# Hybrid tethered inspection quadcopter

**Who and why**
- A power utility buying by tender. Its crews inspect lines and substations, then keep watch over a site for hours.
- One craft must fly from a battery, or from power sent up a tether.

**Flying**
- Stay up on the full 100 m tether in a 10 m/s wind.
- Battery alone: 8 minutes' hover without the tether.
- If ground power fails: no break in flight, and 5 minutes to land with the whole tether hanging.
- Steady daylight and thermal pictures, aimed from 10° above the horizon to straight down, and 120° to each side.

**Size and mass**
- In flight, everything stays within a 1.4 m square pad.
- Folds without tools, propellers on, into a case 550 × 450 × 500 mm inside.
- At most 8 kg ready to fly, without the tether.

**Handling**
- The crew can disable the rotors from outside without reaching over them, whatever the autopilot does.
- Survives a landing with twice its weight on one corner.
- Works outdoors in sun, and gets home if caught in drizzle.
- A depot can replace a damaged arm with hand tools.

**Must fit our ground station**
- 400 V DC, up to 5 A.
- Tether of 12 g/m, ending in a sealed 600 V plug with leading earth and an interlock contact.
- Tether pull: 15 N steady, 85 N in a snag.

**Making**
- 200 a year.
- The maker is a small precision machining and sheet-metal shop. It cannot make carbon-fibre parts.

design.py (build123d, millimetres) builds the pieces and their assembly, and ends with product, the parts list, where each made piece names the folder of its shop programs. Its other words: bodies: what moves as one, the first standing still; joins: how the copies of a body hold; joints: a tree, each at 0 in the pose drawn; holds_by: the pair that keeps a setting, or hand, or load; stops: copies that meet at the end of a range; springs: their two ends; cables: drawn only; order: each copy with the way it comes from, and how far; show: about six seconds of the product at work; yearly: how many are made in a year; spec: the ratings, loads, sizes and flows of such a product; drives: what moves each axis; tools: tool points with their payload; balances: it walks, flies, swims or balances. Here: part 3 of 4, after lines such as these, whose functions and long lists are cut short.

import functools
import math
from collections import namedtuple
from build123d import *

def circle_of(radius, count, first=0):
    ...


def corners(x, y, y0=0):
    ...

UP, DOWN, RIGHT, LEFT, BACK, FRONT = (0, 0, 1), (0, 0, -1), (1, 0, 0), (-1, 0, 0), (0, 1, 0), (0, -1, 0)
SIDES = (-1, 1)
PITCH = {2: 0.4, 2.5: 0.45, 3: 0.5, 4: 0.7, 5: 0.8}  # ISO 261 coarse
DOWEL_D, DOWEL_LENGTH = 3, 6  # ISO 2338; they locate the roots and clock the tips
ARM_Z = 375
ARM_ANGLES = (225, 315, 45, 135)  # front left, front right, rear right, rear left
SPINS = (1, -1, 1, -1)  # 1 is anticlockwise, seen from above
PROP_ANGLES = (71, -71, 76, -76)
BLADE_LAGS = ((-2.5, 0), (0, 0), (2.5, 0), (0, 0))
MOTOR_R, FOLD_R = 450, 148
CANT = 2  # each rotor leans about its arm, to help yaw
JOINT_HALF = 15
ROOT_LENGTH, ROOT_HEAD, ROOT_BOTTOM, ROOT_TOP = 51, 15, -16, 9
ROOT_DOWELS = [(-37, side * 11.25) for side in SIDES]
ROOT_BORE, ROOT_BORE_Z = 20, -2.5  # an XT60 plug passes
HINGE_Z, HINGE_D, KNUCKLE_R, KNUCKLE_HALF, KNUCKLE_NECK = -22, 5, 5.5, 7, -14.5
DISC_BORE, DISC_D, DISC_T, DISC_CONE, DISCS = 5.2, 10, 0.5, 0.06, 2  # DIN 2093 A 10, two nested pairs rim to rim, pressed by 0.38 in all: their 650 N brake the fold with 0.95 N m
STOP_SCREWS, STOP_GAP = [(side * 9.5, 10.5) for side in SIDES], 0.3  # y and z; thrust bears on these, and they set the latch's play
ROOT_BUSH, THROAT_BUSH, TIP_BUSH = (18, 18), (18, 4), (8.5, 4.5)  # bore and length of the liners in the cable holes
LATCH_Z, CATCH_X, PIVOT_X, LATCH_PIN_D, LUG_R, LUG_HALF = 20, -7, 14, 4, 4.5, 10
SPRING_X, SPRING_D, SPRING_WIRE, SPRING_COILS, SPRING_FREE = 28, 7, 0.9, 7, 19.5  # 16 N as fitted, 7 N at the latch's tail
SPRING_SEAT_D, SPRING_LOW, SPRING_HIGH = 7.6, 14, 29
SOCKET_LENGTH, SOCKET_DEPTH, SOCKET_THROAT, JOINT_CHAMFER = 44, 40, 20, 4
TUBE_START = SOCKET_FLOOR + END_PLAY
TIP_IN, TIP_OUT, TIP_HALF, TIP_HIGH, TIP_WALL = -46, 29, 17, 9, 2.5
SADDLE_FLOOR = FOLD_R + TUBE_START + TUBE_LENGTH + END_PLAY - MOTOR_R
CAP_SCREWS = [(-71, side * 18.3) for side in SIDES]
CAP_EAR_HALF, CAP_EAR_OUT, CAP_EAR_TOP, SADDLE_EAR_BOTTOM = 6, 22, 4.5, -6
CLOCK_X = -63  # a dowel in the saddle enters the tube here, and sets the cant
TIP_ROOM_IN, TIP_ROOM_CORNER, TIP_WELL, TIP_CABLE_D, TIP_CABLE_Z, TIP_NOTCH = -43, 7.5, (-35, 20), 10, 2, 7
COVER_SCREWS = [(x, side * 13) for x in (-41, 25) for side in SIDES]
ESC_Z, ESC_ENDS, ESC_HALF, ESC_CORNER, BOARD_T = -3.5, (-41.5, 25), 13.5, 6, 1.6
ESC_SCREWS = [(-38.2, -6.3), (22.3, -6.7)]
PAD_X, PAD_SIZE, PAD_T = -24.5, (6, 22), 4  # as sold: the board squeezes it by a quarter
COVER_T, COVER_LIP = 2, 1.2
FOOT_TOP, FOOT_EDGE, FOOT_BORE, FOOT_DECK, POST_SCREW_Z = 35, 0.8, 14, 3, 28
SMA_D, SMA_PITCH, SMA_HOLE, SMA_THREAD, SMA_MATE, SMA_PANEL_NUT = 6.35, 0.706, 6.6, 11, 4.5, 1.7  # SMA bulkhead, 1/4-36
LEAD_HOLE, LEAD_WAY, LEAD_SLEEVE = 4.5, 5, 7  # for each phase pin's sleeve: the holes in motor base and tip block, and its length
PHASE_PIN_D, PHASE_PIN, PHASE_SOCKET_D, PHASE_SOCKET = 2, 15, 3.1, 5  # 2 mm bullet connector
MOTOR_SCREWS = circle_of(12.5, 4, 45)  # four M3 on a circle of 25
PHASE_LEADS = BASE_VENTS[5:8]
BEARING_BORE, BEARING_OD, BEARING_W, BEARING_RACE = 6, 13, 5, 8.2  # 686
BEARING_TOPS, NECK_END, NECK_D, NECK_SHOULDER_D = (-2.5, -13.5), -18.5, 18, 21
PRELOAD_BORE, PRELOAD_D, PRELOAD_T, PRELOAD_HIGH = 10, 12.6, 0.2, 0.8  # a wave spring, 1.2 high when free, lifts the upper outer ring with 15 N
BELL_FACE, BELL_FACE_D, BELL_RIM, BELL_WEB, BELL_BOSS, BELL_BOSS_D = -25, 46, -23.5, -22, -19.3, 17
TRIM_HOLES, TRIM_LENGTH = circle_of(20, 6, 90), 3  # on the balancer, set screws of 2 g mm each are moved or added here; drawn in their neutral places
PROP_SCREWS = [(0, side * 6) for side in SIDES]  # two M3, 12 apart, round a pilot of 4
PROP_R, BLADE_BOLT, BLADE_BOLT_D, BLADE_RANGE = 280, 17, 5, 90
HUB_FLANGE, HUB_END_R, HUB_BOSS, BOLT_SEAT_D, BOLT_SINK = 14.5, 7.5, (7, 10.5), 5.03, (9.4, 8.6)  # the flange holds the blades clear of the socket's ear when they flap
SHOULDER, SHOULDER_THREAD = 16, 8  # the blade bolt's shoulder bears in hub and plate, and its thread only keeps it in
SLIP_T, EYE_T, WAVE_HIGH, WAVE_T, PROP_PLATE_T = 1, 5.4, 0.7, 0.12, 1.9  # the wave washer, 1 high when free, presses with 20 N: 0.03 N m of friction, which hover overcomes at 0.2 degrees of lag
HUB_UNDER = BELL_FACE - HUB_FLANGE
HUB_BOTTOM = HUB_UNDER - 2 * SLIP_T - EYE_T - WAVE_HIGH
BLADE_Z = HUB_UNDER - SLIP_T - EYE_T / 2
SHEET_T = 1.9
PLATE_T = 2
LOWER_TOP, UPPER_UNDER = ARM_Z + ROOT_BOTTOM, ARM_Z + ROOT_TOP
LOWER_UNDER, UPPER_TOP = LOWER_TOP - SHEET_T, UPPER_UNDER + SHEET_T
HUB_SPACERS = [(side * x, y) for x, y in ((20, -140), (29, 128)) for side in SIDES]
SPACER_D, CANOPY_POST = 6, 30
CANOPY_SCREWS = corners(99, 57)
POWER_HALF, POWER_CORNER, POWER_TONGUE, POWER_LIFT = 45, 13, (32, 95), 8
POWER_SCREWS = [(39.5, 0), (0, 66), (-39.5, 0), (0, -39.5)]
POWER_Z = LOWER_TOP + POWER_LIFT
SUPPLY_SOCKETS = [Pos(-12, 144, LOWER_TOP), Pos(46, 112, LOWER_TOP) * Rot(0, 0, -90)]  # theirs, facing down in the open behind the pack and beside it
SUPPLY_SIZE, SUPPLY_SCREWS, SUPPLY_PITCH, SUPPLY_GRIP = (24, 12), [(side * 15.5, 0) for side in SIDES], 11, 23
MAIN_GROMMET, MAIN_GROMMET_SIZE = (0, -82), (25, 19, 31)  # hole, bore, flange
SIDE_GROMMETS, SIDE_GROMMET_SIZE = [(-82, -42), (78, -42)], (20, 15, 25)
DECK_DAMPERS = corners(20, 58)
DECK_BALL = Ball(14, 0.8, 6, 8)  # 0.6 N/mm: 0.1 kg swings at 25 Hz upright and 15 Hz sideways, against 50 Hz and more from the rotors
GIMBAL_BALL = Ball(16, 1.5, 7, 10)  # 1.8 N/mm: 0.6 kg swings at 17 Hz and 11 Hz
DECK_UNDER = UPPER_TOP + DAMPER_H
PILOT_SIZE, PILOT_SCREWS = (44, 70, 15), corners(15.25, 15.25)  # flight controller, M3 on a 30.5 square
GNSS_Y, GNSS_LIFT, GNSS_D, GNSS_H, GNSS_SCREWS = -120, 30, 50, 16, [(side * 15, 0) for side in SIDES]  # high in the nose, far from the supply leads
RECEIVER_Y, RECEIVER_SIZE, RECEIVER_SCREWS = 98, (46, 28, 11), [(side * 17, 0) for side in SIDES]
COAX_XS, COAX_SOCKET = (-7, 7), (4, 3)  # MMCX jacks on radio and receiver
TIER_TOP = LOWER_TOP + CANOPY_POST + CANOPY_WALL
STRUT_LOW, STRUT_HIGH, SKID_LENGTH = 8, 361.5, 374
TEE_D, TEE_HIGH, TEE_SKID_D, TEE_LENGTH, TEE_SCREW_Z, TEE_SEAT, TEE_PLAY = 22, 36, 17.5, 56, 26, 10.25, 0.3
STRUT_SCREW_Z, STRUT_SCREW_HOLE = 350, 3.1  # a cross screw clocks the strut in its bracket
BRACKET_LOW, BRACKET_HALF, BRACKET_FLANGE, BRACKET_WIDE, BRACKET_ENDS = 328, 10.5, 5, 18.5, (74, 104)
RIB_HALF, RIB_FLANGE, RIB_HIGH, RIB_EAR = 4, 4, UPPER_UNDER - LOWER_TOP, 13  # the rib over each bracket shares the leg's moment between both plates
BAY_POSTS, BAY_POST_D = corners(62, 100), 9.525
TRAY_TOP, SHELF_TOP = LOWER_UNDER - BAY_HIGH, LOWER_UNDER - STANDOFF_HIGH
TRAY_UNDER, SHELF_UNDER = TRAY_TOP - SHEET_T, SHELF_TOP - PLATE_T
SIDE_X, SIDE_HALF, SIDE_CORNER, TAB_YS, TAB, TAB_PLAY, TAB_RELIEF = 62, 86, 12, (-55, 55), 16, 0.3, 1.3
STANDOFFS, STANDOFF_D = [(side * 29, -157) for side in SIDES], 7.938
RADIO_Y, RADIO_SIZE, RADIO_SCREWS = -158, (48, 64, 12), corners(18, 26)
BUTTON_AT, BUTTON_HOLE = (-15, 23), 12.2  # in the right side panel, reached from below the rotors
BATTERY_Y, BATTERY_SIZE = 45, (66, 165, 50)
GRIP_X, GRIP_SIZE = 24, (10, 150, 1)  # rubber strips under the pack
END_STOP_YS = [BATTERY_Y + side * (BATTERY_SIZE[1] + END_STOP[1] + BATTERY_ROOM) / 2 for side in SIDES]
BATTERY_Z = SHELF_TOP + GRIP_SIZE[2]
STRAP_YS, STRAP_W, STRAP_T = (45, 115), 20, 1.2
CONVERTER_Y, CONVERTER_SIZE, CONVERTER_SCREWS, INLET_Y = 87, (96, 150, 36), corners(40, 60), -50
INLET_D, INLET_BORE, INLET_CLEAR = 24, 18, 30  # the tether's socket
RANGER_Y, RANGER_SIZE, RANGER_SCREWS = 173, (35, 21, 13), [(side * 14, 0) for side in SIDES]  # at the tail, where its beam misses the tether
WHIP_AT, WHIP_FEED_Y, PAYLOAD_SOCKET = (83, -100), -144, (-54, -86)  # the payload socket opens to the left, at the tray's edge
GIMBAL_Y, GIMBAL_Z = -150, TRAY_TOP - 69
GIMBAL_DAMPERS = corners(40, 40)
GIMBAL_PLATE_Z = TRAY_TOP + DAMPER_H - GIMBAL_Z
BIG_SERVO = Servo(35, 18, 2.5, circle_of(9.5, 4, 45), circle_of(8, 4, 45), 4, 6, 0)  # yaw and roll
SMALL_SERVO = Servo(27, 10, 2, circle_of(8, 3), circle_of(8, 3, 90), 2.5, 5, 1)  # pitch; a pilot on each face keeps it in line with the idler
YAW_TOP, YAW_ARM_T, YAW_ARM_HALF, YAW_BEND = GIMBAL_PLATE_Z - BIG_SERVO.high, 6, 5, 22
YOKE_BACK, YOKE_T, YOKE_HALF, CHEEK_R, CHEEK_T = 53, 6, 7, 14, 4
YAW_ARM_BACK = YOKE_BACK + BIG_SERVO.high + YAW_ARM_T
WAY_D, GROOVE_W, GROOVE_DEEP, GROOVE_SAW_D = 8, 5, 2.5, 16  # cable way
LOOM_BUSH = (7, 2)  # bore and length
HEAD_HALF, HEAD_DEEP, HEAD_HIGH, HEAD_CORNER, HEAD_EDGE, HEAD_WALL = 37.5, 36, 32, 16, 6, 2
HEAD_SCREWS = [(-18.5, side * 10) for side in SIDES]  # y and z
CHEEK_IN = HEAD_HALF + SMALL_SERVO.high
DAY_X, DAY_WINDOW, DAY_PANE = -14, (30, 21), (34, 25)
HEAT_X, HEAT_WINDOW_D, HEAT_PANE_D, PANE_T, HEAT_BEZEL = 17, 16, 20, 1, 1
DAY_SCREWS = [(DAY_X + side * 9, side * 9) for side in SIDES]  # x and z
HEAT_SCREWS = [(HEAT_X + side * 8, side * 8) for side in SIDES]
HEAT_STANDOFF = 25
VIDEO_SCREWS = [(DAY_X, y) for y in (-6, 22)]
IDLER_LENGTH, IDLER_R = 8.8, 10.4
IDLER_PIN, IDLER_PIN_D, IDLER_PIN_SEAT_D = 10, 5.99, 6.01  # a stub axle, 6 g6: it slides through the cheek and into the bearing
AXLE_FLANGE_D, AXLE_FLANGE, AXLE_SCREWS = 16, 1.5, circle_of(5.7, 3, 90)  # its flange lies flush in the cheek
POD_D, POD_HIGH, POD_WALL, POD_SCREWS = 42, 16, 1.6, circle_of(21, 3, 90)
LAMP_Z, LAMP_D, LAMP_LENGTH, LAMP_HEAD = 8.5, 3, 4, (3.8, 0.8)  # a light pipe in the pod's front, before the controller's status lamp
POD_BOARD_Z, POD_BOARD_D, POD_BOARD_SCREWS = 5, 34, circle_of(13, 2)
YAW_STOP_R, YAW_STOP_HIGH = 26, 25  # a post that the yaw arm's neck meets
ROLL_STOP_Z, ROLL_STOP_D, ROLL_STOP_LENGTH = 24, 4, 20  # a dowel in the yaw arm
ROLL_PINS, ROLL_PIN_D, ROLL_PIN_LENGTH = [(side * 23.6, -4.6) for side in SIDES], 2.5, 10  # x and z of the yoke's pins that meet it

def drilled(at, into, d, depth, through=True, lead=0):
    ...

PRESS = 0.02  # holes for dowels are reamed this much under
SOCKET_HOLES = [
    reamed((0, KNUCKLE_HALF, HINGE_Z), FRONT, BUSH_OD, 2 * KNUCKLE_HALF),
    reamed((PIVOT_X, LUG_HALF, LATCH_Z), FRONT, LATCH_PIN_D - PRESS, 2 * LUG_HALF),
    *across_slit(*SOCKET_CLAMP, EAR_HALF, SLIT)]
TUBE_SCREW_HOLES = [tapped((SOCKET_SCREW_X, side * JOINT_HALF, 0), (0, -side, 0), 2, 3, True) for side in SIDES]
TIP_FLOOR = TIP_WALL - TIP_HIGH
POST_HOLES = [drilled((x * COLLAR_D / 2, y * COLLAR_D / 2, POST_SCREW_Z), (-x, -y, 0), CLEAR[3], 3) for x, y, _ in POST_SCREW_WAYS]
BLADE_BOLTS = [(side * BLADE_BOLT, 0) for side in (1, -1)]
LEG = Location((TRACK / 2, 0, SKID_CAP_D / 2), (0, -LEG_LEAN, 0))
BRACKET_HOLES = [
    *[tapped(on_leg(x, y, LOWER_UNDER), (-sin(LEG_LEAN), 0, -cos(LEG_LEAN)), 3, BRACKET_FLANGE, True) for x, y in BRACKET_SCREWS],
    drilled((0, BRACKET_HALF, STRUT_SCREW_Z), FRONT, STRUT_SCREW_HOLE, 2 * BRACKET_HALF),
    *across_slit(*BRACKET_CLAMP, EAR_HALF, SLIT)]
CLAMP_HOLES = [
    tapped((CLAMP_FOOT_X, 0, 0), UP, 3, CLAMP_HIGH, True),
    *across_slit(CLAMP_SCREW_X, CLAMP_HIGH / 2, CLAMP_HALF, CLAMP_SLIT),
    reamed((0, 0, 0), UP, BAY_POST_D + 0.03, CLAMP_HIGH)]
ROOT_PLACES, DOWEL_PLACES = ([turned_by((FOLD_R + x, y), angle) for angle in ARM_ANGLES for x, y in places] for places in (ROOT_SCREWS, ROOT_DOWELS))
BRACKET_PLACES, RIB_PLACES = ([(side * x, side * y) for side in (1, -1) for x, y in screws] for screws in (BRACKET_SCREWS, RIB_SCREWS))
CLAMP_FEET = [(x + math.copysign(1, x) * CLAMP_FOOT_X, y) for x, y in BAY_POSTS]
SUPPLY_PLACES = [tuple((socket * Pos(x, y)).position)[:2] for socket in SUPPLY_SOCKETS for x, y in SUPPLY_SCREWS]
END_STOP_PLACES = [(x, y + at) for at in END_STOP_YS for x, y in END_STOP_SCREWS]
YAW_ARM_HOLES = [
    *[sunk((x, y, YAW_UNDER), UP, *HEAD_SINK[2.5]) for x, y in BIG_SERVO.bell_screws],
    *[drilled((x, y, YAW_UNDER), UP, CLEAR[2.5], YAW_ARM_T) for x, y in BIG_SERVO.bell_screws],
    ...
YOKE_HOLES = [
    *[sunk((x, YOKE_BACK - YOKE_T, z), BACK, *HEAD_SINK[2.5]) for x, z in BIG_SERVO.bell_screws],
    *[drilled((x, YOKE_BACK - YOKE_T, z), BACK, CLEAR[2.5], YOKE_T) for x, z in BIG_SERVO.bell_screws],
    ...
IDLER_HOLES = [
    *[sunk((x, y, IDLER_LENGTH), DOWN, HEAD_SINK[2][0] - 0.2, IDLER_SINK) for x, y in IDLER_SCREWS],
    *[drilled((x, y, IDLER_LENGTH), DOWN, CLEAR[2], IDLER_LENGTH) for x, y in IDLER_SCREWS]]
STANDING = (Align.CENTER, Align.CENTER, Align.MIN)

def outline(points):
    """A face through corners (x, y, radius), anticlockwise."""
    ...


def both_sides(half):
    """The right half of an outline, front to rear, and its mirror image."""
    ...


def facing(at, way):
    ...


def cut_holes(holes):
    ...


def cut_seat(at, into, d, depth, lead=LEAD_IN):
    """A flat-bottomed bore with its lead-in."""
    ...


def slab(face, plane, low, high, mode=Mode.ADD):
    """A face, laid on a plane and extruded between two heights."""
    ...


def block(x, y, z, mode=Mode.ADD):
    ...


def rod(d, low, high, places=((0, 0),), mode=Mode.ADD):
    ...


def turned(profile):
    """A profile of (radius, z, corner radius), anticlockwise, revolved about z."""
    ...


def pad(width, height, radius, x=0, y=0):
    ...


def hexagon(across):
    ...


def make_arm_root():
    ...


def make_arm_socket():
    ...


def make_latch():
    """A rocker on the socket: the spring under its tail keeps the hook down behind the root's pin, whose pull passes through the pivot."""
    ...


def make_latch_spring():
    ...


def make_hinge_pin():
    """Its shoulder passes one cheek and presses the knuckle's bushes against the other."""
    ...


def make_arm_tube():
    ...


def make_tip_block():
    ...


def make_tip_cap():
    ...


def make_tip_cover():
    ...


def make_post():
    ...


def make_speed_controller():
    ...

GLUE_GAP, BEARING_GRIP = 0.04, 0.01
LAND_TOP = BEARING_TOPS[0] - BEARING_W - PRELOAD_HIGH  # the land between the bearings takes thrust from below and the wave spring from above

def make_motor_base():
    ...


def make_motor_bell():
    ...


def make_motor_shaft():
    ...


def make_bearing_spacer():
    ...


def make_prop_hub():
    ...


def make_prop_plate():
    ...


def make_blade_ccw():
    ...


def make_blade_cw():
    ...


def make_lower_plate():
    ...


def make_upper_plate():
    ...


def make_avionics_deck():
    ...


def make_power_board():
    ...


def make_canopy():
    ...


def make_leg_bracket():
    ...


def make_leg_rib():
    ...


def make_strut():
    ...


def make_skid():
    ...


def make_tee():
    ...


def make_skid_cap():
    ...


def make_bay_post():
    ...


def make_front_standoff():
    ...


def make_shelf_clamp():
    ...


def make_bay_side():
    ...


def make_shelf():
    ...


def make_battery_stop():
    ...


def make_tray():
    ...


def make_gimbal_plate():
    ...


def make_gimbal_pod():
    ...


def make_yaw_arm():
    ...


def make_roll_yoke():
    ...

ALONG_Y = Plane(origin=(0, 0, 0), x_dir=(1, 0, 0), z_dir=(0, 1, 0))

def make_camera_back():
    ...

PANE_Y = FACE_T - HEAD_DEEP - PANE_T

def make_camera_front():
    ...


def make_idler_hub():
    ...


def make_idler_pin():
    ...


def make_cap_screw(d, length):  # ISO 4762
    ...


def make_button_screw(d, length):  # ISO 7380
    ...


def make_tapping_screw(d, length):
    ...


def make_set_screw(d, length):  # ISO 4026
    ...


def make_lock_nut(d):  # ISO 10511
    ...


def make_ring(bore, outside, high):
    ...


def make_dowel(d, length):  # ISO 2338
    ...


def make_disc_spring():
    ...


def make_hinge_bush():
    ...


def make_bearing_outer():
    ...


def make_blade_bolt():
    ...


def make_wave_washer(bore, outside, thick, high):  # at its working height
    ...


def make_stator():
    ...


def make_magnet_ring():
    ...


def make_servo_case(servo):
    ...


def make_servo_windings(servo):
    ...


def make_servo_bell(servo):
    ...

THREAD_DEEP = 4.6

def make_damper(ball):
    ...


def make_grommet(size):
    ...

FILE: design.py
def make_antenna_socket():
    with BuildPart() as socket:
        slab(hexagon(8), Plane.XY, -2, 0)
        rod(3.5, -5, 0)
        rod(SMA_D, 0, SMA_THREAD)
    return socket.part


def make_antenna_nut():
    with BuildPart() as nut:
        slab(hexagon(8), Plane.XY, 0, SMA_PANEL_NUT)
        rod(SMA_D, 0, SMA_PANEL_NUT, mode=Mode.SUBTRACT)
    return nut.part


SMA_NUT = 7


def antenna(profile):
    with BuildPart() as aerial:
        slab(hexagon(8), Plane.XY, 0, SMA_NUT)
        turned([(0, SMA_NUT), *profile])
        rod(SMA_D, 0, SMA_MATE, mode=Mode.SUBTRACT)
    return aerial.part


def make_post_antenna():
    return antenna([(6, SMA_NUT), (6, 38, 3), (0, 38)])


def make_whip_antenna():
    return antenna([(4.5, SMA_NUT), (4.5, 16), (0.9, 23), (0.9, 52), (0, 52)])


def cased(size, radius, screws):
    """A closed electronic unit that stands on z = 0, with M3 holes underneath."""
    slab(pad(size[0], size[1], radius), Plane.XY, 0, size[2])
    rod(3, 0, THREAD_DEEP + 2, screws, Mode.SUBTRACT)


def coax_sockets(places, way):
    with Locations(*[facing(place, way) for place in places]):
        Cylinder(COAX_SOCKET[0] / 2, COAX_SOCKET[1], align=STANDING)


PILOT_SOCKET_Z = 11.5


def make_flight_controller():
    wide, long, high = PILOT_SIZE
    with BuildPart() as unit:
        cased(PILOT_SIZE, 5, PILOT_SCREWS)
        slab(pad(38, 38, 4), Plane.XY, high, high + 14)  # the damped sensor block
        with Locations(*[(x, y, high) for x in (-13, 0, 13) for y in (-28, 28)]):
            Box(10, 4.5, 6, mode=Mode.SUBTRACT)  # sockets
        with Locations((wide / 2, 0, PILOT_SOCKET_Z)):
            Box(12, 20.5, 4.5, mode=Mode.SUBTRACT)  # takes the power board's JST GH 15-way plug, 20 x 4.15
    return unit.part


def make_satellite_receiver():
    with BuildPart() as unit:
        turned([(0, 0), (GNSS_D / 2, 0), (GNSS_D / 2, GNSS_H, 6), (0, GNSS_H)])
        rod(3, 0, THREAD_DEEP + 2, GNSS_SCREWS, Mode.SUBTRACT)
    return unit.part


def make_control_receiver():
    with BuildPart() as unit:
        cased(RECEIVER_SIZE, 2, RECEIVER_SCREWS)
        coax_sockets([(x, -RECEIVER_SIZE[1] / 2, RECEIVER_SIZE[2] / 2) for x in COAX_XS], FRONT)
    return unit.part


def make_radio():
    wide, long, high = RADIO_SIZE
    with BuildPart() as unit:
        cased(RADIO_SIZE, 2, RADIO_SCREWS)
        chamfer(unit.edges().group_by(Axis.Z)[-1], 0.8)
        with Locations(*[(x, -long / 2, high / 2) for x in (7, 17)]):
            Box(7, 8, 3, mode=Mode.SUBTRACT)  # service sockets
        with Locations(*[(0, y, high) for y in range(10, 30, 4)]):
            Box(wide - 10, 1.6, 2, mode=Mode.SUBTRACT)  # cooling ribs
        coax_sockets([(x, long / 2, high / 2) for x in COAX_XS], BACK)
        coax_sockets([(wide / 2, WHIP_FEED_Y - RADIO_Y, high / 2)], RIGHT)
    return unit.part


def make_rangefinder():
    with BuildPart() as unit:
        cased(RANGER_SIZE, 3, RANGER_SCREWS)
        rod(11, RANGER_SIZE[2] - 2, RANGER_SIZE[2], [(side * 7, 0) for side in SIDES], Mode.SUBTRACT)
    return unit.part


def make_converter():
    wide, long, high = CONVERTER_SIZE
    with BuildPart() as unit:
        cased(CONVERTER_SIZE, 4, CONVERTER_SCREWS)
        with Locations(*[(x, 12, high) for x in range(-40, 41, 5)]):
            Box(3, long - 40, 14, mode=Mode.SUBTRACT)  # fins
        with Locations(*[facing((side * 22, long / 2, high / 2 - 2), FRONT) for side in SIDES]):
            Cylinder(13, 6, align=STANDING, mode=Mode.SUBTRACT)  # fans
            Cylinder(6, 6, align=STANDING)
        rod(INLET_D, -16, 0, [(0, INLET_Y)])  # the tether's socket: sealed, with an insulating shell
        rod(INLET_BORE, -16, -4, [(0, INLET_Y)], Mode.SUBTRACT)
        for (x, y), end in zip(circle_of(5.5, 4), (-11, -14, -11, -8)):  # plus, the earth that breaks last, minus, the interlock that breaks first
            rod(2, end, -4, [(x, y + INLET_Y)])
    return unit.part


BATTERY_EDGE = 4


def make_battery():
    wide, long, high = BATTERY_SIZE
    with BuildPart() as pack:
        slab(pad(wide, high, BATTERY_EDGE, 0, high / 2), Plane.XZ, -long / 2, long / 2)
    return pack.part


def make_battery_strap():
    wide, _, high = BATTERY_SIZE
    loop = lambda more: outline(both_sides([(wide / 2 + more, SHELF_UNDER - BATTERY_Z - more, 0.3 + more), (wide / 2 + more, high + more, BATTERY_EDGE + more)]))
    with BuildPart() as strap:
        slab(loop(STRAP_T) - loop(0), Plane.XZ, -STRAP_W / 2, STRAP_W / 2)
    return strap.part


def make_grip_strip():
    with BuildPart() as strip:
        slab(pad(*GRIP_SIZE[:2], 1), Plane.XY, 0, GRIP_SIZE[2])
    return strip.part


SUPPLY_HIGH, SUPPLY_NOSE, SUPPLY_DEEP = 17, 3, 8


def make_supply_socket():
    wide, long = SUPPLY_SIZE
    with BuildPart() as socket:
        slab(pad(wide + 14, long + 2, 3.5), Plane.XY, 0, 5)
        slab(pad(wide, long, 3), Plane.XY, -SUPPLY_NOSE, SUPPLY_HIGH)
        slab(pad(wide - 3, long - 3, 1.5), Plane.XY, -SUPPLY_NOSE, SUPPLY_DEEP, Mode.SUBTRACT)
        rod(3, 0, 5, SUPPLY_SCREWS, Mode.SUBTRACT)
    return socket.part


def make_supply_plug():
    wide, long = SUPPLY_SIZE
    with BuildPart() as plug:
        slab(pad(wide - 3 + PRESS, long - 3 + PRESS, 1.5), Plane.XY, -SUPPLY_NOSE, SUPPLY_DEEP)
        slab(pad(wide, long, 3), Plane.XY, -SUPPLY_GRIP, -SUPPLY_NOSE)
    return plug.part


def make_payload_socket():
    with BuildPart() as socket:
        slab(pad(11, 20, 1, 0, -6), Plane.XY, -6, 0)
        block((-4.5, 4.5), (-16, -10), (-5, -1), Mode.SUBTRACT)
        rod(3, -6, 0, mode=Mode.SUBTRACT)
    return socket.part


EYE_SHANK = 10


def make_tether_eye():
    with BuildPart() as eye:
        turned([(0, -EYE_SHANK), (2, -EYE_SHANK), (2, 0), (5.5, 0), (5.5, 2), (1.2, 4), (0, 4)])
        with Locations(Location((0, 0, 11.5), (90, 0, 0))):
            Torus(7.5, 2)
    return eye.part


BUTTON_D, BUTTON_THREAD, BUTTON_DEEP, BUTTON_TRAVEL = 12, 12, 23, 1.5


def make_button_body():
    with BuildPart() as body:
        turned([(0, -18), (5, -18), (5, -BUTTON_THREAD), (BUTTON_D / 2, -BUTTON_THREAD), (BUTTON_D / 2, 0), (7, 0), (7, 0.7), (6.2, 1.5), (4.6, 1.5), (4.6, -1 - BUTTON_TRAVEL), (0, -1 - BUTTON_TRAVEL)])
        with Locations(*[(x, y, 2.5 - BUTTON_DEEP) for x, y in corners(2.5, 1.5)]):
            Box(0.5, 2.2, 5)
    return body.part


def make_button_cap():
    with BuildPart() as cap:
        turned([(0, -1), (4.5, -1), (4.5, 1.8, 0.3), (0, 1.8)])
    return cap.part


def make_button_nut():
    with BuildPart() as nut:
        slab(hexagon(14), Plane.XY, -PLATE_T - 3, -PLATE_T)
        rod(BUTTON_D, -PLATE_T - 3, 0, mode=Mode.SUBTRACT)
    return nut.part


def make_heat_pad():
    with BuildPart() as sheet:
        slab(pad(*PAD_SIZE, 0.5), Plane.XY, 0, PAD_T)
    return sheet.part


def make_light_pipe():
    r, head, high = LAMP_D / 2, LAMP_HEAD[0] / 2, LAMP_HEAD[1]
    with BuildPart() as pipe:
        turned([(0, -LAMP_LENGTH), (r - 0.3, -LAMP_LENGTH), (r, 0.5 - LAMP_LENGTH), (r, 0), (head, 0), (head, high, 0.6), (0, high)])
    return pipe.part


def make_gimbal_controller():
    with BuildPart() as board:
        rod(POD_BOARD_D, 0, BOARD_T)
        rod(2.4, 0, BOARD_T, POD_BOARD_SCREWS, Mode.SUBTRACT)
        block((-3.5, 3.5), (-3.5, 3.5), (BOARD_T, BOARD_T + 1.4))  # processor
        for x, y in ((0, 11), (-6, -11), (6, -11)):
            block((x - 2.5, x + 2.5), (y - 2.5, y + 2.5), (BOARD_T, BOARD_T + 1))  # a driver for each axis
    return board.part


SENSOR_BACK, LENS_FRONT, DAY_HALF, HEAT_HALF = HEAD_DEEP - HEAD_WALL, -31, 14, 10.5


def sensor(x, half, front, back, lens_d, screws):
    block((x - half, x + half), (front, back), (-half, half))
    with Locations(facing((x, front, 0), FRONT)):
        Cylinder(lens_d / 2, front - LENS_FRONT, align=STANDING)
    cut_seat((x, LENS_FRONT, 0), BACK, lens_d - 6, 1.5, 0.7)
    cut_holes([drilled((u, back, v), FRONT, 2, THREAD_DEEP) for u, v in screws])

def make_day_camera():
    with BuildPart() as module:
        sensor(DAY_X, DAY_HALF, -18, SENSOR_BACK, 20, DAY_SCREWS)
        rod(2, -DAY_HALF, THREAD_DEEP - DAY_HALF, VIDEO_SCREWS, Mode.SUBTRACT)
    return module.part


def make_thermal_camera():
    with BuildPart() as module:
        sensor(HEAT_X, HEAT_HALF, -16, SENSOR_BACK - HEAT_STANDOFF, 16, HEAT_SCREWS)
    return module.part


VIDEO_UNDER = -DAY_HALF - 3 - BOARD_T


def make_video_board():
    with BuildPart() as board:
        slab(pad(26, 38, 2, DAY_X, 8), Plane.XY, VIDEO_UNDER, VIDEO_UNDER + BOARD_T)
        rod(4.5, VIDEO_UNDER, -DAY_HALF, VIDEO_SCREWS)
        block((DAY_X - 7, DAY_X + 7), (1, 15), (VIDEO_UNDER - 1.5, VIDEO_UNDER))
        rod(2.2, VIDEO_UNDER, -DAY_HALF, VIDEO_SCREWS, Mode.SUBTRACT)
    return board.part


def make_standoff(d, across, high, stud):
    """Male-female: its stud points down."""
    with BuildPart() as standoff:
        slab(hexagon(across), Plane.XY, 0, high)
        rod(d, -stud, 0)
        rod(d, high - THREAD_DEEP, high, mode=Mode.SUBTRACT)
    return standoff.part


def make_phase_pin():
    with BuildPart() as pin:
        rod(PHASE_PIN_D, 0, PHASE_PIN)
        chamfer(pin.edges().sort_by(Axis.Z)[-1], 0.5)
    return pin.part


def make_day_window():
    with BuildPart() as pane:
        slab(pad(*DAY_PANE, 3.5), Plane.XY, 0, PANE_T)
    return pane.part


def make_thermal_window():
    with BuildPart() as pane:
        rod(HEAT_PANE_D, 0, PANE_T)
    return pane.part


# ---- Where each copy stands
ARMS = [Pos(0, 0, ARM_Z) * Rot(0, 0, angle) * Pos(FOLD_R, 0, 0) for angle in ARM_ANGLES]
TIPS = [arm * Pos(MOTOR_R - FOLD_R, 0, 0) * Rot(spin * CANT, 0, 0) for arm, spin in zip(ARMS, SPINS)]
MOTORS = [tip * Pos(0, 0, -TIP_HIGH) for tip in TIPS]
ROTORS = [motor * Rot(0, 0, angle) for motor, angle in zip(MOTORS, PROP_ANGLES)]
BLADES = [[rotor * Rot(0, 0, turn) * Pos(BLADE_BOLT, 0, BLADE_Z) * Rot(0, 0, lag) for turn, lag in zip((0, 180), lags)] for rotor, lags in zip(ROTORS, BLADE_LAGS)]
LEGS = [LEG, Rot(0, 0, 180) * LEG]
GIMBAL = Pos(0, GIMBAL_Y, GIMBAL_Z)
POD_Z = GIMBAL_PLATE_Z + PLATE_T
POD = GIMBAL * Pos(0, 0, POD_Z)
CLAMPS = [Pos(x, y, SHELF_TOP) * Rot(0, 0, 0 if x > 0 else 180) for x, y in BAY_POSTS]
HERE = Location()


def each(frames, *places):
    return [frame * place for frame in frames for place in places]


def spots(places, z, shift=0):
    return [Pos(x, y + shift, z) for x, y in places]


def from_above(places, z, shift=0):
    return spots(places, z, shift)


def from_below(places, z, shift=0):
    return [place * Rot(180, 0, 0) for place in spots(places, z, shift)]


def driven(at, into):
    """A screw whose head bears at that point."""
    return facing(at, -Vector(into))


def sideways(x):
    return Plane(origin=(x, 0, 0), x_dir=FRONT, z_dir=LEFT).location


def seated(holes):
    """Screws in counterbores."""
    return [driven(Vector(hole.at) + Vector(hole.into) * hole.depth, hole.into) for hole in holes if hole.kind == "sink"]


YAW_SERVO, ROLL_SERVO, PITCH_SERVO = (GIMBAL * place for place in (Pos(0, 0, GIMBAL_PLATE_Z) * Rot(180, 0, 0), Pos(0, YAW_ARM_BACK - YAW_ARM_T, 0) * Rot(90, 0, 0), sideways(CHEEK_IN)))
IDLER, AXLE = GIMBAL * sideways(-HEAD_HALF), GIMBAL * sideways(IDLER_PIN - CHEEK_IN - CHEEK_T)
BUTTON = Plane(origin=(SIDE_X + PLATE_T / 2, BUTTON_AT[0], TRAY_TOP + BUTTON_AT[1]), x_dir=BACK, z_dir=RIGHT).location
GNSS_Z, BOLT_END, SLEEVE_END = UPPER_TOP + GNSS_LIFT, BELL_FACE - BOLT_SINK[1] - SHOULDER, TIP_FLOOR - LEAD_SLEEVE
DECK_TOP, DISC_PAIR = DECK_UNDER + PLATE_T, DISCS * DISC_T + DISC_CONE
AT = {
    "Tray": [Pos(0, 0, TRAY_UNDER)], "Shelf": [Pos(0, 0, SHELF_UNDER)], "Lower plate": [Pos(0, 0, LOWER_UNDER)], "Upper plate": [Pos(0, 0, UPPER_UNDER)], "Canopy": [HERE],
    "Bay post": spots(BAY_POSTS, TRAY_TOP),
    "Post foot screw": from_below(BAY_POSTS, TRAY_UNDER), "Post head screw": from_above(BAY_POSTS, LOWER_TOP),
    "Bay side": [Plane.YZ.offset(side * SIDE_X - PLATE_T / 2).location * Pos(0, TRAY_TOP) for side in SIDES],
    "Shelf clamp": CLAMPS, "Shelf screw": from_below(CLAMP_FEET, SHELF_UNDER), "Shelf clamp screw": each(CLAMPS, driven(CLAMP_HOLES[1].at, FRONT)),
    "Front standoff": spots(STANDOFFS, SHELF_TOP), "Standoff screw": from_below(STANDOFFS, SHELF_UNDER) + from_above(STANDOFFS, LOWER_TOP),
    "Converter": [Pos(0, CONVERTER_Y, TRAY_TOP)], "Converter screw": from_below(CONVERTER_SCREWS, TRAY_UNDER, CONVERTER_Y),
    "Tether eye": from_below([(0, 0)], TRAY_UNDER), "Eye washer": [Pos(0, 0, TRAY_TOP)], "Eye nut": [Pos(0, 0, TRAY_TOP + 1)],
    "Rangefinder": from_below([(0, RANGER_Y)], TRAY_UNDER), "Payload socket": [Pos(*PAYLOAD_SOCKET, TRAY_UNDER) * Rot(0, 0, -90)],
    "Tray screw": from_above(RANGER_SCREWS, TRAY_TOP, RANGER_Y) + from_above([PAYLOAD_SOCKET], TRAY_TOP),
    "Whip socket": spots([WHIP_AT], TRAY_UNDER), "Whip nut": spots([WHIP_AT], TRAY_TOP), "Whip antenna": spots([WHIP_AT], TRAY_UNDER + SMA_THREAD - SMA_MATE),
    "Radio": [Pos(0, RADIO_Y, SHELF_TOP)], "Radio screw": from_below(RADIO_SCREWS, SHELF_UNDER, RADIO_Y),
    "Arming button body": [BUTTON], "Arming button": [BUTTON], "Arming button nut": [BUTTON],
    "Battery": [Pos(0, BATTERY_Y, BATTERY_Z)], "Battery strap": [Pos(0, y, BATTERY_Z) for y in STRAP_YS], "Grip strip": [Pos(side * GRIP_X, BATTERY_Y, SHELF_TOP) for side in SIDES],
    "Battery stop": [Pos(0, y, SHELF_TOP) for y in END_STOP_YS], "Battery stop screw": from_below(END_STOP_PLACES, SHELF_UNDER),
    "Battery socket": SUPPLY_SOCKETS[:1], "Battery plug": SUPPLY_SOCKETS[:1], "Battery socket screw": from_below(SUPPLY_PLACES[:2], LOWER_UNDER),
    "Converter socket": SUPPLY_SOCKETS[1:], "Converter plug": SUPPLY_SOCKETS[1:], "Converter socket screw": from_below(SUPPLY_PLACES[2:], LOWER_UNDER),
    "Hub spacer": spots(HUB_SPACERS, LOWER_TOP), "Canopy post": spots(CANOPY_SCREWS, LOWER_TOP),
    "Lower plate screw": from_below(ROOT_PLACES + HUB_SPACERS + CANOPY_SCREWS, LOWER_UNDER), "Upper plate screw": from_above(ROOT_PLACES + RIB_PLACES + HUB_SPACERS, UPPER_TOP),
    "Canopy screw": from_above(CANOPY_SCREWS, TIER_TOP),
    "Power board": [Pos(0, 0, POWER_Z)], "Power board spacer": spots(POWER_SCREWS, LOWER_TOP),
    "Power board screw": from_below(POWER_SCREWS, LOWER_UNDER) + from_above(POWER_SCREWS, POWER_Z + BOARD_T),
    "Main grommet": spots([MAIN_GROMMET], LOWER_UNDER), "Side grommet": spots(SIDE_GROMMETS, LOWER_UNDER),
    "Deck damper": spots(DECK_DAMPERS, UPPER_TOP), "Avionics deck": [Pos(0, 0, DECK_UNDER)],
    "Flight controller": [Pos(0, 0, DECK_TOP)], "Flight controller screw": from_below(PILOT_SCREWS, DECK_UNDER),
    "Satellite receiver": [Pos(0, GNSS_Y, GNSS_Z)], "Receiver post": from_below(GNSS_SCREWS, GNSS_Z, GNSS_Y), "Control receiver": [Pos(0, RECEIVER_Y, UPPER_TOP)],
    "Receiver screw": from_below(GNSS_SCREWS, UPPER_UNDER, GNSS_Y) + from_below(RECEIVER_SCREWS, UPPER_UNDER, RECEIVER_Y),

    "Leg bracket": LEGS, "Strut": LEGS, "Tee": LEGS, "Skid": LEGS,
    "Leg rib": [Rot(0, 0, turn) * Pos(0, 0, LOWER_TOP) for turn in (0, 180)], "Bracket screw": from_above(BRACKET_PLACES, LOWER_TOP + RIB_FLANGE),
    "Strut clamp screw": each(LEGS, driven(BRACKET_HOLES[-2].at, FRONT)),
    "Tee screw": [leg * driven((0, -way * TEE_SEAT, TEE_SCREW_Z), (0, way, 0)) for leg, way in zip(LEGS, (1, -1))],
    "Tee nut": [leg * facing((0, way * TEE_SEAT, TEE_SCREW_Z), (0, way, 0)) for leg, way in zip(LEGS, (1, -1))],
    "Strut screw": [leg * driven((0, -way * BRACKET_HALF, STRUT_SCREW_Z), (0, way, 0)) for leg, way in zip(LEGS, (1, -1))],
    "Strut nut": [leg * facing((0, way * BRACKET_HALF, STRUT_SCREW_Z), (0, way, 0)) for leg, way in zip(LEGS, (1, -1))],
    "Skid cap": each(LEGS, *[facing((0, side * SKID_LENGTH / 2, 0), (0, side, 0)) for side in SIDES]),

    "Arm root": ARMS, "Arm socket": ARMS, "Arm tube": [arm * Pos(TUBE_START, 0, 0) * Rot(180 * (spin < 0), 0, 0) for arm, spin in zip(ARMS, SPINS)],
    "Root dowel": each(ARMS, *spots(ROOT_DOWELS, ROOT_BOTTOM - SHEET_T)), "Tip dowel": each(TIPS, Pos(CLOCK_X, 0, -JOINT_HALF)),
    "Catch pin": each(ARMS, facing((CATCH_X, -LUG_HALF, LATCH_Z), BACK)), "Latch pin": each(ARMS, facing((PIVOT_X, -LUG_HALF, LATCH_Z), BACK)),
    "Hinge pin": each(ARMS, facing((0, -JOINT_HALF, HINGE_Z), BACK)),
    "Hinge spring": each(ARMS, *[facing((0, JOINT_HALF + DISC_PAIR + way * n * DISC_T, HINGE_Z), (0, way, 0)) for way in SIDES for n in range(DISCS)[::way]]),
    "Hinge nut": each(ARMS, facing((0, JOINT_HALF + 2 * DISC_PAIR, HINGE_Z), BACK)),
    "Hinge bush": each(ARMS, *[facing((0, side * KNUCKLE_HALF, HINGE_Z), (0, side, 0)) for side in SIDES]),
    "Stop screw": each(ARMS, *[driven((0, y, z), LEFT) for y, z in STOP_SCREWS]),
    "Lead sleeve": each(TIPS, *spots(PHASE_LEADS, SLEEVE_END)), "Phase pin": each(TIPS, *spots(PHASE_LEADS, SLEEVE_END)), "Phase socket": each(TIPS, *spots(PHASE_LEADS, ESC_Z)),
    "Root bush": each(ARMS, facing((-1.5, 0, ROOT_BORE_Z), LEFT)), "Throat bush": each(ARMS, facing((0, 0, 0), RIGHT)), "Tip bush": each(TIPS, facing((SADDLE_FLOOR + 0.2, 0, TIP_CABLE_Z), RIGHT)),
    "Latch": each(ARMS, Pos(PIVOT_X, 0, LATCH_Z)), "Latch spring": each(ARMS, Pos(SPRING_X, 0, SPRING_LOW)),
    "Socket clamp screw": each(ARMS, driven(SOCKET_HOLES[2].at, FRONT)), "Tube screw": each(ARMS, *[driven(hole.at, hole.into) for hole in TUBE_SCREW_HOLES]),
    "Tip block": TIPS, "Tip cap": TIPS, "Tip cover": TIPS, "Post": TIPS,
    "Tip cap screw": each(TIPS, *from_above(CAP_SCREWS, CAP_EAR_TOP)), "Cover screw": each(TIPS, *from_above(COVER_SCREWS, TIP_HIGH + COVER_T)),
    "Post screw": each(TIPS, *[driven(hole.at, hole.into) for hole in POST_HOLES]),
    "Antenna socket": each(TIPS, Pos(0, 0, FOOT_TOP - FOOT_DECK)), "Antenna nut": each(TIPS, Pos(0, 0, FOOT_TOP)),
    "Post antenna": each(TIPS, Pos(0, 0, FOOT_TOP - FOOT_DECK + SMA_THREAD - SMA_MATE)),
    "Speed controller": each(TIPS, Pos(0, 0, ESC_Z)), "Heat pad": each(TIPS, Pos(PAD_X, 0, TIP_FLOOR)), "Speed controller screw": each(TIPS, *from_above(ESC_SCREWS, ESC_Z + BOARD_T)),
    "Motor screw": each(TIPS, *from_above(MOTOR_SCREWS, TIP_FLOOR)), "Motor base": MOTORS, "Stator": MOTORS,
    "Motor bearing outer": each(MOTORS, *[Pos(0, 0, z - BEARING_W) for z in BEARING_TOPS]), "Motor bearing inner": each(MOTORS, *[Pos(0, 0, z - BEARING_W) for z in BEARING_TOPS]),
    "Bearing spacer": each(ROTORS, Pos(0, 0, BEARING_TOPS[1])), "Preload spring": each(MOTORS, Pos(0, 0, LAND_TOP)),
    "Motor bell": ROTORS, "Magnet ring": ROTORS, "Motor shaft": ROTORS, "Shaft washer": each(ROTORS, Pos(0, 0, BEARING_TOPS[0])), "Shaft screw": each(ROTORS, Pos(0, 0, BEARING_TOPS[0] + 0.5)),
    "Trim screw": each(ROTORS, *from_below(TRIM_HOLES[::3], BELL_FACE)),
    "Prop hub": ROTORS, "Prop plate": each(ROTORS, Pos(0, 0, HUB_BOTTOM - PROP_PLATE_T)), "Prop screw": each(ROTORS, *from_below(PROP_SCREWS, HUB_BOTTOM - PROP_PLATE_T)),
    "Blade bolt": each(ROTORS, *from_above(BLADE_BOLTS, BOLT_END)), "Blade washer": each(ROTORS, *from_below(BLADE_BOLTS, BOLT_END)), "Blade nut": each(ROTORS, *from_below(BLADE_BOLTS, BOLT_END - 0.8)),
    "Wave washer": each(ROTORS, *spots(BLADE_BOLTS, HUB_BOTTOM)),
    "Slip washer": each(ROTORS, *spots(BLADE_BOLTS, HUB_UNDER - SLIP_T), *spots(BLADE_BOLTS, HUB_BOTTOM + WAVE_HIGH)),
    "Blade CCW": [place for pair, spin in zip(BLADES, SPINS) if spin > 0 for place in pair], "Blade CW": [place for pair, spin in zip(BLADES, SPINS) if spin < 0 for place in pair],

    "Gimbal damper": spots(GIMBAL_DAMPERS, TRAY_TOP, GIMBAL_Y), "Gimbal plate": [GIMBAL * Pos(0, 0, GIMBAL_PLATE_Z)],
    "Gimbal pod": [POD], "Light pipe": [POD * facing((0, -POD_D / 2, LAMP_Z), FRONT)], "Gimbal controller": [POD * Pos(0, 0, POD_BOARD_Z)],
    "Pod screw": each([POD], *from_below(POD_BOARD_SCREWS, POD_BOARD_Z), *from_below(POD_SCREWS, -PLATE_T)),
    "Gimbal motor case": [YAW_SERVO, ROLL_SERVO], "Gimbal motor windings": [YAW_SERVO, ROLL_SERVO], "Gimbal motor bell": [YAW_SERVO, ROLL_SERVO],
    "Pitch motor case": [PITCH_SERVO], "Pitch motor windings": [PITCH_SERVO], "Pitch motor bell": [PITCH_SERVO],
    "Yaw motor screw": each([POD], *from_above(BIG_SERVO.case_screws, 0)),
    "Yaw arm": [GIMBAL], "Yaw arm screw": each([GIMBAL], *seated(YAW_ARM_HOLES)),
    "Roll yoke": [GIMBAL], "Yoke screw": each([GIMBAL], *seated(YOKE_HOLES)[:4]), "Cheek screw": each([GIMBAL], *seated(YOKE_HOLES)[4:-1]),
    "Idler pin": [AXLE], "Idler pin screw": each([AXLE], *from_above(AXLE_SCREWS, IDLER_PIN)), "Idler hub": [IDLER], "Idler screw": each([IDLER], *seated(IDLER_HOLES)),
    "Idler bearing outer": [IDLER * Pos(0, 0, IDLER_LENGTH - BEARING_W)], "Idler bearing inner": [IDLER * Pos(0, 0, IDLER_LENGTH - BEARING_W)],
    "Loom bush": [GIMBAL * facing((0, YAW_ARM_BACK - GROOVE_DEEP, 0), FRONT)],
    "Yaw stop": [GIMBAL * Pos(0, -YAW_STOP_R, GIMBAL_PLATE_Z - YAW_STOP_HIGH)], "Yaw stop screw": [POD * Pos(0, -YAW_STOP_R, 0)],
    "Roll stop": [GIMBAL * facing((0, YAW_ARM_BACK - GROOVE_DEEP, ROLL_STOP_Z), FRONT)], "Roll pin": each([GIMBAL], *[facing((x, YOKE_BACK - YOKE_T, z), BACK) for x, z in ROLL_PINS]),
    "Pitch stop screw": [GIMBAL * driven(YOKE_HOLES[-1].at, RIGHT)],
    "Camera back": [GIMBAL], "Camera front": [GIMBAL], "Day camera": [GIMBAL], "Thermal camera": [GIMBAL], "Video board": [GIMBAL],
    "Pitch motor screw": each([GIMBAL], *[driven((HEAD_HALF - HEAD_WALL, y, z), RIGHT) for y, z in SMALL_SERVO.bell_screws]),
    "Shell screw": each([GIMBAL], *[driven((side * HEAD_HALF, y, z), (-side, 0, 0)) for side in SIDES for y, z in HEAD_SCREWS]),
    "Sensor screw": each([GIMBAL], *[driven((x, HEAD_DEEP, z), FRONT) for x, z in DAY_SCREWS + HEAT_SCREWS]),
    "Core standoff": each([GIMBAL], *[facing((x, SENSOR_BACK - HEAT_STANDOFF, z), BACK) for x, z in HEAT_SCREWS]),
    "Video board screw": each([GIMBAL], *from_below(VIDEO_SCREWS, VIDEO_UNDER)),
    "Day window": [GIMBAL * ALONG_Y.location * Pos(DAY_X, 0, PANE_Y)], "Thermal window": [GIMBAL * ALONG_Y.location * Pos(HEAT_X, 0, PANE_Y)]}


def copies(name, piece):
    return [place * piece for place in AT[name]]


if __name__ == "__main__":
    assembly = Compound(children=[
        *copies("Tray", make_tray()),  # Tray
        *copies("Shelf", make_shelf()),  # Shelf
        *copies("Bay side", make_bay_side()),  # Bay side
        *copies("Bay post", make_bay_post()),  # Bay post
        *copies("Shelf clamp", make_shelf_clamp()),  # Shelf clamp
        *copies("Front standoff", make_front_standoff()),  # Front standoff
        *copies("Post foot screw", make_button_screw(4, 10)),  # Post foot screw
        *copies("Post head screw", make_button_screw(4, 10)),  # Post head screw
        *copies("Shelf screw", make_button_screw(3, 8)),  # Shelf screw
        *copies("Shelf clamp screw", make_cap_screw(3, 14)),  # Shelf clamp screw
        *copies("Standoff screw", make_button_screw(3, 8)),  # Standoff screw
        *copies("Converter", make_converter()),  # Converter
        *copies("Converter screw", make_button_screw(3, 8)),  # Converter screw
        *copies("Tether eye", make_tether_eye()),  # Tether eye
        *copies("Eye washer", make_ring(4.3, 12, 1)),  # Eye washer
        *copies("Eye nut", make_lock_nut(4)),  # Eye nut
        *copies("Rangefinder", make_rangefinder()),  # Rangefinder
        *copies("Payload socket", make_payload_socket()),  # Payload socket
        *copies("Tray screw", make_button_screw(3, 6)),  # Tray screw
        *copies("Whip socket", make_antenna_socket()),  # Whip socket
        *copies("Whip nut", make_antenna_nut()),  # Whip nut
        *copies("Whip antenna", make_whip_antenna()),  # Whip antenna
        *copies("Radio", make_radio()),  # Radio
        *copies("Radio screw", make_button_screw(3, 6)),  # Radio screw
        *copies("Arming button body", make_button_body()),  # Arming button body
        *copies("Arming button", make_button_cap()),  # Arming button
        *copies("Arming button nut", make_button_nut()),  # Arming button nut
        *copies("Battery", make_battery()),  # Battery
        *copies("Battery strap", make_battery_strap()),  # Battery strap
        *copies("Grip strip", make_grip_strip()),  # Grip strip
        *copies("Battery stop", make_battery_stop()),  # Battery stop
        *copies("Battery stop screw", make_tapping_screw(2.2, 6.5)),  # Battery stop screw
        *copies("Battery socket", make_supply_socket()),  # Battery socket
        *copies("Battery plug", make_supply_plug()),  # Battery plug
        *copies("Battery socket screw", make_button_screw(3, 6)),  # Battery socket screw
        *copies("Converter socket", make_supply_socket()),  # Converter socket
        *copies("Converter plug", make_supply_plug()),  # Converter plug
        *copies("Converter socket screw", make_button_screw(3, 6)),  # Converter socket screw
        *copies("Lower plate", make_lower_plate()),  # Lower plate
        *copies("Upper plate", make_upper_plate()),  # Upper plate
        *copies("Canopy", make_canopy()),  # Canopy
        *copies("Hub spacer", make_ring(3, SPACER_D, UPPER_UNDER - LOWER_TOP)),  # Hub spacer
        *copies("Canopy post", make_ring(3, SPACER_D, CANOPY_POST)),  # Canopy post
        *copies("Lower plate screw", make_button_screw(3, 8)),  # Lower plate screw
        *copies("Upper plate screw", make_button_screw(3, 8)),  # Upper plate screw
        *copies("Canopy screw", make_button_screw(3, 8)),  # Canopy screw
        *copies("Power board", make_power_board()),  # Power board
        *copies("Power board spacer", make_ring(3, SPACER_D, POWER_LIFT)),  # Power board spacer
        *copies("Power board screw", make_button_screw(3, 5)),  # Power board screw
        *copies("Main grommet", make_grommet(MAIN_GROMMET_SIZE)),  # Main grommet
        *copies("Side grommet", make_grommet(SIDE_GROMMET_SIZE)),  # Side grommet
        *copies("Deck damper", make_damper(DECK_BALL)),  # Deck damper
        *copies("Avionics deck", make_avionics_deck()),  # Avionics deck
        *copies("Flight controller", make_flight_controller()),  # Flight controller
        *copies("Flight controller screw", make_button_screw(3, 6)),  # Flight controller screw
        *copies("Satellite receiver", make_satellite_receiver()),  # Satellite receiver
        *copies("Receiver post", make_standoff(3, 5.5, GNSS_LIFT, 6)),  # Receiver post
        *copies("Control receiver", make_control_receiver()),  # Control receiver
        *copies("Receiver screw", make_button_screw(3, 6)),  # Receiver screw
        *copies("Leg bracket", make_leg_bracket()),  # Leg bracket
        *copies("Leg rib", make_leg_rib()),  # Leg rib
        *copies("Strut", make_strut()),  # Strut
        *copies("Tee", make_tee()),  # Tee
        *copies("Skid", make_skid()),  # Skid
        *copies("Skid cap", make_skid_cap()),  # Skid cap
        *copies("Bracket screw", make_button_screw(3, 10)),  # Bracket screw
        *copies("Strut clamp screw", make_cap_screw(3, 12)),  # Strut clamp screw
        *copies("Strut screw", make_button_screw(3, 25)),  # Strut screw
        *copies("Strut nut", make_lock_nut(3)),  # Strut nut
        *copies("Tee screw", make_button_screw(3, 25)),  # Tee screw
        *copies("Tee nut", make_lock_nut(3)),  # Tee nut
        *copies("Arm root", make_arm_root()),  # Arm root
        *copies("Arm socket", make_arm_socket()),  # Arm socket
        *copies("Arm tube", make_arm_tube()),  # Arm tube
        *copies("Latch", make_latch()),  # Latch
        *copies("Latch spring", make_latch_spring()),  # Latch spring
        *copies("Hinge pin", make_hinge_pin()),  # Hinge pin
        *copies("Catch pin", make_dowel(LATCH_PIN_D, 2 * LUG_HALF)),  # Catch pin
        *copies("Latch pin", make_dowel(LATCH_PIN_D, 2 * LUG_HALF)),  # Latch pin
        *copies("Root dowel", make_dowel(DOWEL_D, DOWEL_LENGTH)),  # Root dowel
        *copies("Tip dowel", make_dowel(DOWEL_D, DOWEL_LENGTH)),  # Tip dowel
        *copies("Hinge spring", make_disc_spring()),  # Hinge spring
        *copies("Hinge nut", make_lock_nut(5)),  # Hinge nut
        *copies("Hinge bush", make_hinge_bush()),  # Hinge bush
        *copies("Root bush", make_ring(ROOT_BUSH[0], ROOT_BORE - GLUE_GAP, ROOT_BUSH[1])),  # Root bush
        *copies("Throat bush", make_ring(THROAT_BUSH[0], SOCKET_THROAT - GLUE_GAP, THROAT_BUSH[1])),  # Throat bush
        *copies("Tip bush", make_ring(TIP_BUSH[0], TIP_CABLE_D - GLUE_GAP, TIP_BUSH[1])),  # Tip bush
        *copies("Lead sleeve", make_ring(PHASE_PIN_D + GLUE_GAP, LEAD_HOLE - GLUE_GAP, LEAD_SLEEVE)),  # Lead sleeve
        *copies("Phase pin", make_phase_pin()),  # Phase pin
        *copies("Phase socket", make_ring(PHASE_PIN_D, PHASE_SOCKET_D - GLUE_GAP, PHASE_SOCKET)),  # Phase socket
        *copies("Stop screw", make_set_screw(4, 8)),  # Stop screw
        *copies("Socket clamp screw", make_cap_screw(3, 12)),  # Socket clamp screw
        *copies("Tube screw", make_cap_screw(2, 3)),  # Tube screw
        *copies("Tip block", make_tip_block()),  # Tip block
        *copies("Tip cap", make_tip_cap()),  # Tip cap
        *copies("Tip cover", make_tip_cover()),  # Tip cover
        *copies("Post", make_post()),  # Post
        *copies("Tip cap screw", make_cap_screw(3, 10)),  # Tip cap screw
        *copies("Cover screw", make_button_screw(2.5, 6)),  # Cover screw
        *copies("Post screw", make_cap_screw(3, 6)),  # Post screw
        *copies("Antenna socket", make_antenna_socket()),  # Antenna socket
        *copies("Antenna nut", make_antenna_nut()),  # Antenna nut
        *copies("Post antenna", make_post_antenna()),  # Post antenna
        *copies("Speed controller", make_speed_controller()),  # Speed controller
        *copies("Heat pad", make_heat_pad()),  # Heat pad
        *copies("Speed controller screw", make_cap_screw(2, 6)),  # Speed controller screw
        *copies("Motor screw", make_button_screw(3, 6)),  # Motor screw
        *copies("Motor base", make_motor_base()),  # Motor base
        *copies("Motor bell", make_motor_bell()),  # Motor bell
        *copies("Motor shaft", make_motor_shaft()),  # Motor shaft
        *copies("Bearing spacer", make_bearing_spacer()),  # Bearing spacer
        *copies("Preload spring", make_wave_washer(PRELOAD_BORE, PRELOAD_D, PRELOAD_T, PRELOAD_HIGH)),  # Preload spring
        *copies("Stator", make_stator()),  # Stator
        *copies("Magnet ring", make_magnet_ring()),  # Magnet ring
        *copies("Motor bearing outer", make_bearing_outer()),  # Motor bearing outer

        *copies("Motor bearing inner", make_ring(BEARING_BORE, BEARING_RACE, BEARING_W)),  # Motor bearing inner
        *copies("Shaft washer", make_ring(3.2, 7, 0.5)),  # Shaft washer
        *copies("Shaft screw", make_button_screw(3, 6)),  # Shaft screw
        *copies("Trim screw", make_set_screw(3, TRIM_LENGTH)),  # Trim screw
        *copies("Prop hub", make_prop_hub()),  # Prop hub
        *copies("Prop plate", make_prop_plate()),  # Prop plate
        *copies("Blade CCW", make_blade_ccw()),  # Blade CCW
        *copies("Blade CW", make_blade_cw()),  # Blade CW
        *copies("Prop screw", make_button_screw(3, 30)),  # Prop screw
        *copies("Blade bolt", make_blade_bolt()),  # Blade bolt
        *copies("Blade washer", make_ring(4.3, 9, 0.8)),  # Blade washer
        *copies("Blade nut", make_lock_nut(4)),  # Blade nut
        *copies("Slip washer", make_ring(5.3, 10, SLIP_T)),  # Slip washer
        *copies("Wave washer", make_wave_washer(5.3, 11, WAVE_T, WAVE_HIGH)),  # Wave washer
        *copies("Gimbal damper", make_damper(GIMBAL_BALL)),  # Gimbal damper
        *copies("Gimbal plate", make_gimbal_plate()),  # Gimbal plate
        *copies("Gimbal pod", make_gimbal_pod()),  # Gimbal pod
        *copies("Light pipe", make_light_pipe()),  # Light pipe
        *copies("Gimbal controller", make_gimbal_controller()),  # Gimbal controller
        *copies("Pod screw", make_tapping_screw(2.2, 6.5)),  # Pod screw
        *copies("Gimbal motor case", make_servo_case(BIG_SERVO)),  # Gimbal motor case
        *copies("Gimbal motor windings", make_servo_windings(BIG_SERVO)),  # Gimbal motor windings
        *copies("Gimbal motor bell", make_servo_bell(BIG_SERVO)),  # Gimbal motor bell
        *copies("Pitch motor case", make_servo_case(SMALL_SERVO)),  # Pitch motor case
        *copies("Pitch motor windings", make_servo_windings(SMALL_SERVO)),  # Pitch motor windings
        *copies("Pitch motor bell", make_servo_bell(SMALL_SERVO)),  # Pitch motor bell
        *copies("Yaw motor screw", make_button_screw(2.5, 6)),  # Yaw motor screw
        *copies("Yaw arm", make_yaw_arm()),  # Yaw arm
        *copies("Yaw arm screw", make_button_screw(2.5, 8)),  # Yaw arm screw
        *copies("Roll yoke", make_roll_yoke()),  # Roll yoke
        *copies("Yoke screw", make_button_screw(2.5, 8)),  # Yoke screw
        *copies("Cheek screw", make_cap_screw(2, 4)),  # Cheek screw
        *copies("Idler hub", make_idler_hub()),  # Idler hub
        *copies("Idler pin", make_idler_pin()),  # Idler pin
        *copies("Idler pin screw", make_cap_screw(2, 4)),  # Idler pin screw
        *copies("Loom bush", make_ring(LOOM_BUSH[0], WAY_D - GLUE_GAP, LOOM_BUSH[1])),  # Loom bush
        *copies("Yaw stop", make_ring(3, SPACER_D, YAW_STOP_HIGH)),  # Yaw stop
        *copies("Yaw stop screw", make_button_screw(3, 8)),  # Yaw stop screw
        *copies("Roll stop", make_dowel(ROLL_STOP_D, ROLL_STOP_LENGTH)),  # Roll stop
        *copies("Roll pin", make_dowel(ROLL_PIN_D, ROLL_PIN_LENGTH)),  # Roll pin
        *copies("Pitch stop screw", make_set_screw(2, 8)),  # Pitch stop screw
        *copies("Idler screw", make_cap_screw(2, 5)),  # Idler screw
        *copies("Idler bearing outer", make_bearing_outer()),  # Idler bearing outer
        *copies("Idler bearing inner", make_ring(BEARING_BORE, BEARING_RACE, BEARING_W)),  # Idler bearing inner
        *copies("Camera back", make_camera_back()),  # Camera back
        *copies("Camera front", make_camera_front()),  # Camera front
        *copies("Pitch motor screw", make_cap_screw(2, 4)),  # Pitch motor screw
        *copies("Shell screw", make_cap_screw(2, 5)),  # Shell screw
        *copies("Sensor screw", make_cap_screw(2, 6)),  # Sensor screw
        *copies("Day camera", make_day_camera()),  # Day camera
        *copies("Thermal camera", make_thermal_camera()),  # Thermal camera
        *copies("Core standoff", make_standoff(2, 4, HEAT_STANDOFF, 3)),  # Core standoff
        *copies("Video board", make_video_board()),  # Video board
        *copies("Video board screw", make_cap_screw(2, 8)),  # Video board screw
        *copies("Day window", make_day_window()),  # Day window
        *copies("Thermal window", make_thermal_window()),  # Thermal window
    ])


# ---- The product
ALU, STRONG_ALU, LAMINATE = "aluminium 6061-T6", "aluminium 7075-T6", "phenolic laminate"
BLACK, GREY, SILVER, BRIGHT = "black anodised", "#45454c paint", "aluminium", "stainless steel"
CARBON, DARK, BLADE, RUBBER, AMBER = "#17171a plastic", "#202024 plastic", "#303037 plastic", "black rubber", "#c8641a plastic"
MOTOR_SET = "frameless brushless outrunner motor 5010, 24 slots, 28 poles, 240 KV, 25 V, 18 A continuous, 25 A peak"
BIG_MOTOR = "hollow-shaft brushless gimbal motor 35 x 18 with absolute encoder, 12 V, 0.1 N m at 1 A peak"
SMALL_MOTOR = "hollow-shaft brushless gimbal motor 27 x 10 with absolute encoder, 12 V, 0.05 N m at 0.8 A peak"
PUSH_BUTTON = "panel push button 12 mm, latching, flush, splashproof IPX4, two poles with gold contacts, 2 A"
SUPPLY_SOCKET, SUPPLY_PLUG = "two-pole right-angle chassis socket 150 A, keyed", "two-pole anti-spark plug 150 A, keyed"


def made(folder, material, finish, **more):
    return {"folder": folder, "material": material, "finish": finish, **more}


def standard(name, finish="blackened steel"):
    return {"bought": name, "finish": finish}


def unit(name, material, finish, grams, **more):
    return {"bought": name, "material": material, "finish": finish, "grams": grams, **more}


def thread(male, d, start, end, pitch=None):
    return {"male": male, "d": d, "pitch": pitch or PITCH[d], "from": start, "to": end}


def tapped_in(places, d, start, end):
    return [thread(False, d, (x, y, start), (x, y, end)) for x, y in places]


def threads_behind(places, back):
    return [thread(False, 2, (x, back, z), (x, back - THREAD_DEEP, z)) for x, z in places]


SMA_MALE, SMA_FEMALE, SMA_PANEL = ([thread(male, SMA_D, (0, 0, 0), (0, 0, length), SMA_PITCH)] for male, length in ((True, SMA_THREAD), (False, SMA_MATE), (False, SMA_PANEL_NUT)))
EACH_ARM, EACH_LEG = range(len(ARMS)), range(len(LEGS))


def names(*pieces, share=0, of=1):
    """The copies of these pieces, or one of so many equal shares of them."""
    return [f"{piece}-{k + 1}" for piece in pieces for count in [len(AT[piece]) // of] for k in range(share * count, (share + 1) * count)]


def on_arm(k, *pieces):
    return names(*pieces, share=k, of=len(ARMS))


def on_side(k, *pieces):
    return names(*pieces, share=k, of=len(LEGS))


def blades_of(k):
    return names("Blade CCW" if SPINS[k] > 0 else "Blade CW", share=k // 2, of=2)


def point(frame, x=0, y=0, z=0):
    return [round(v, 3) for v in (frame * Pos(x, y, z)).position]


def heading(frame, way):
    return [round(v, 5) for v in ((frame * Pos(*way)).position - frame.position).normalized()]
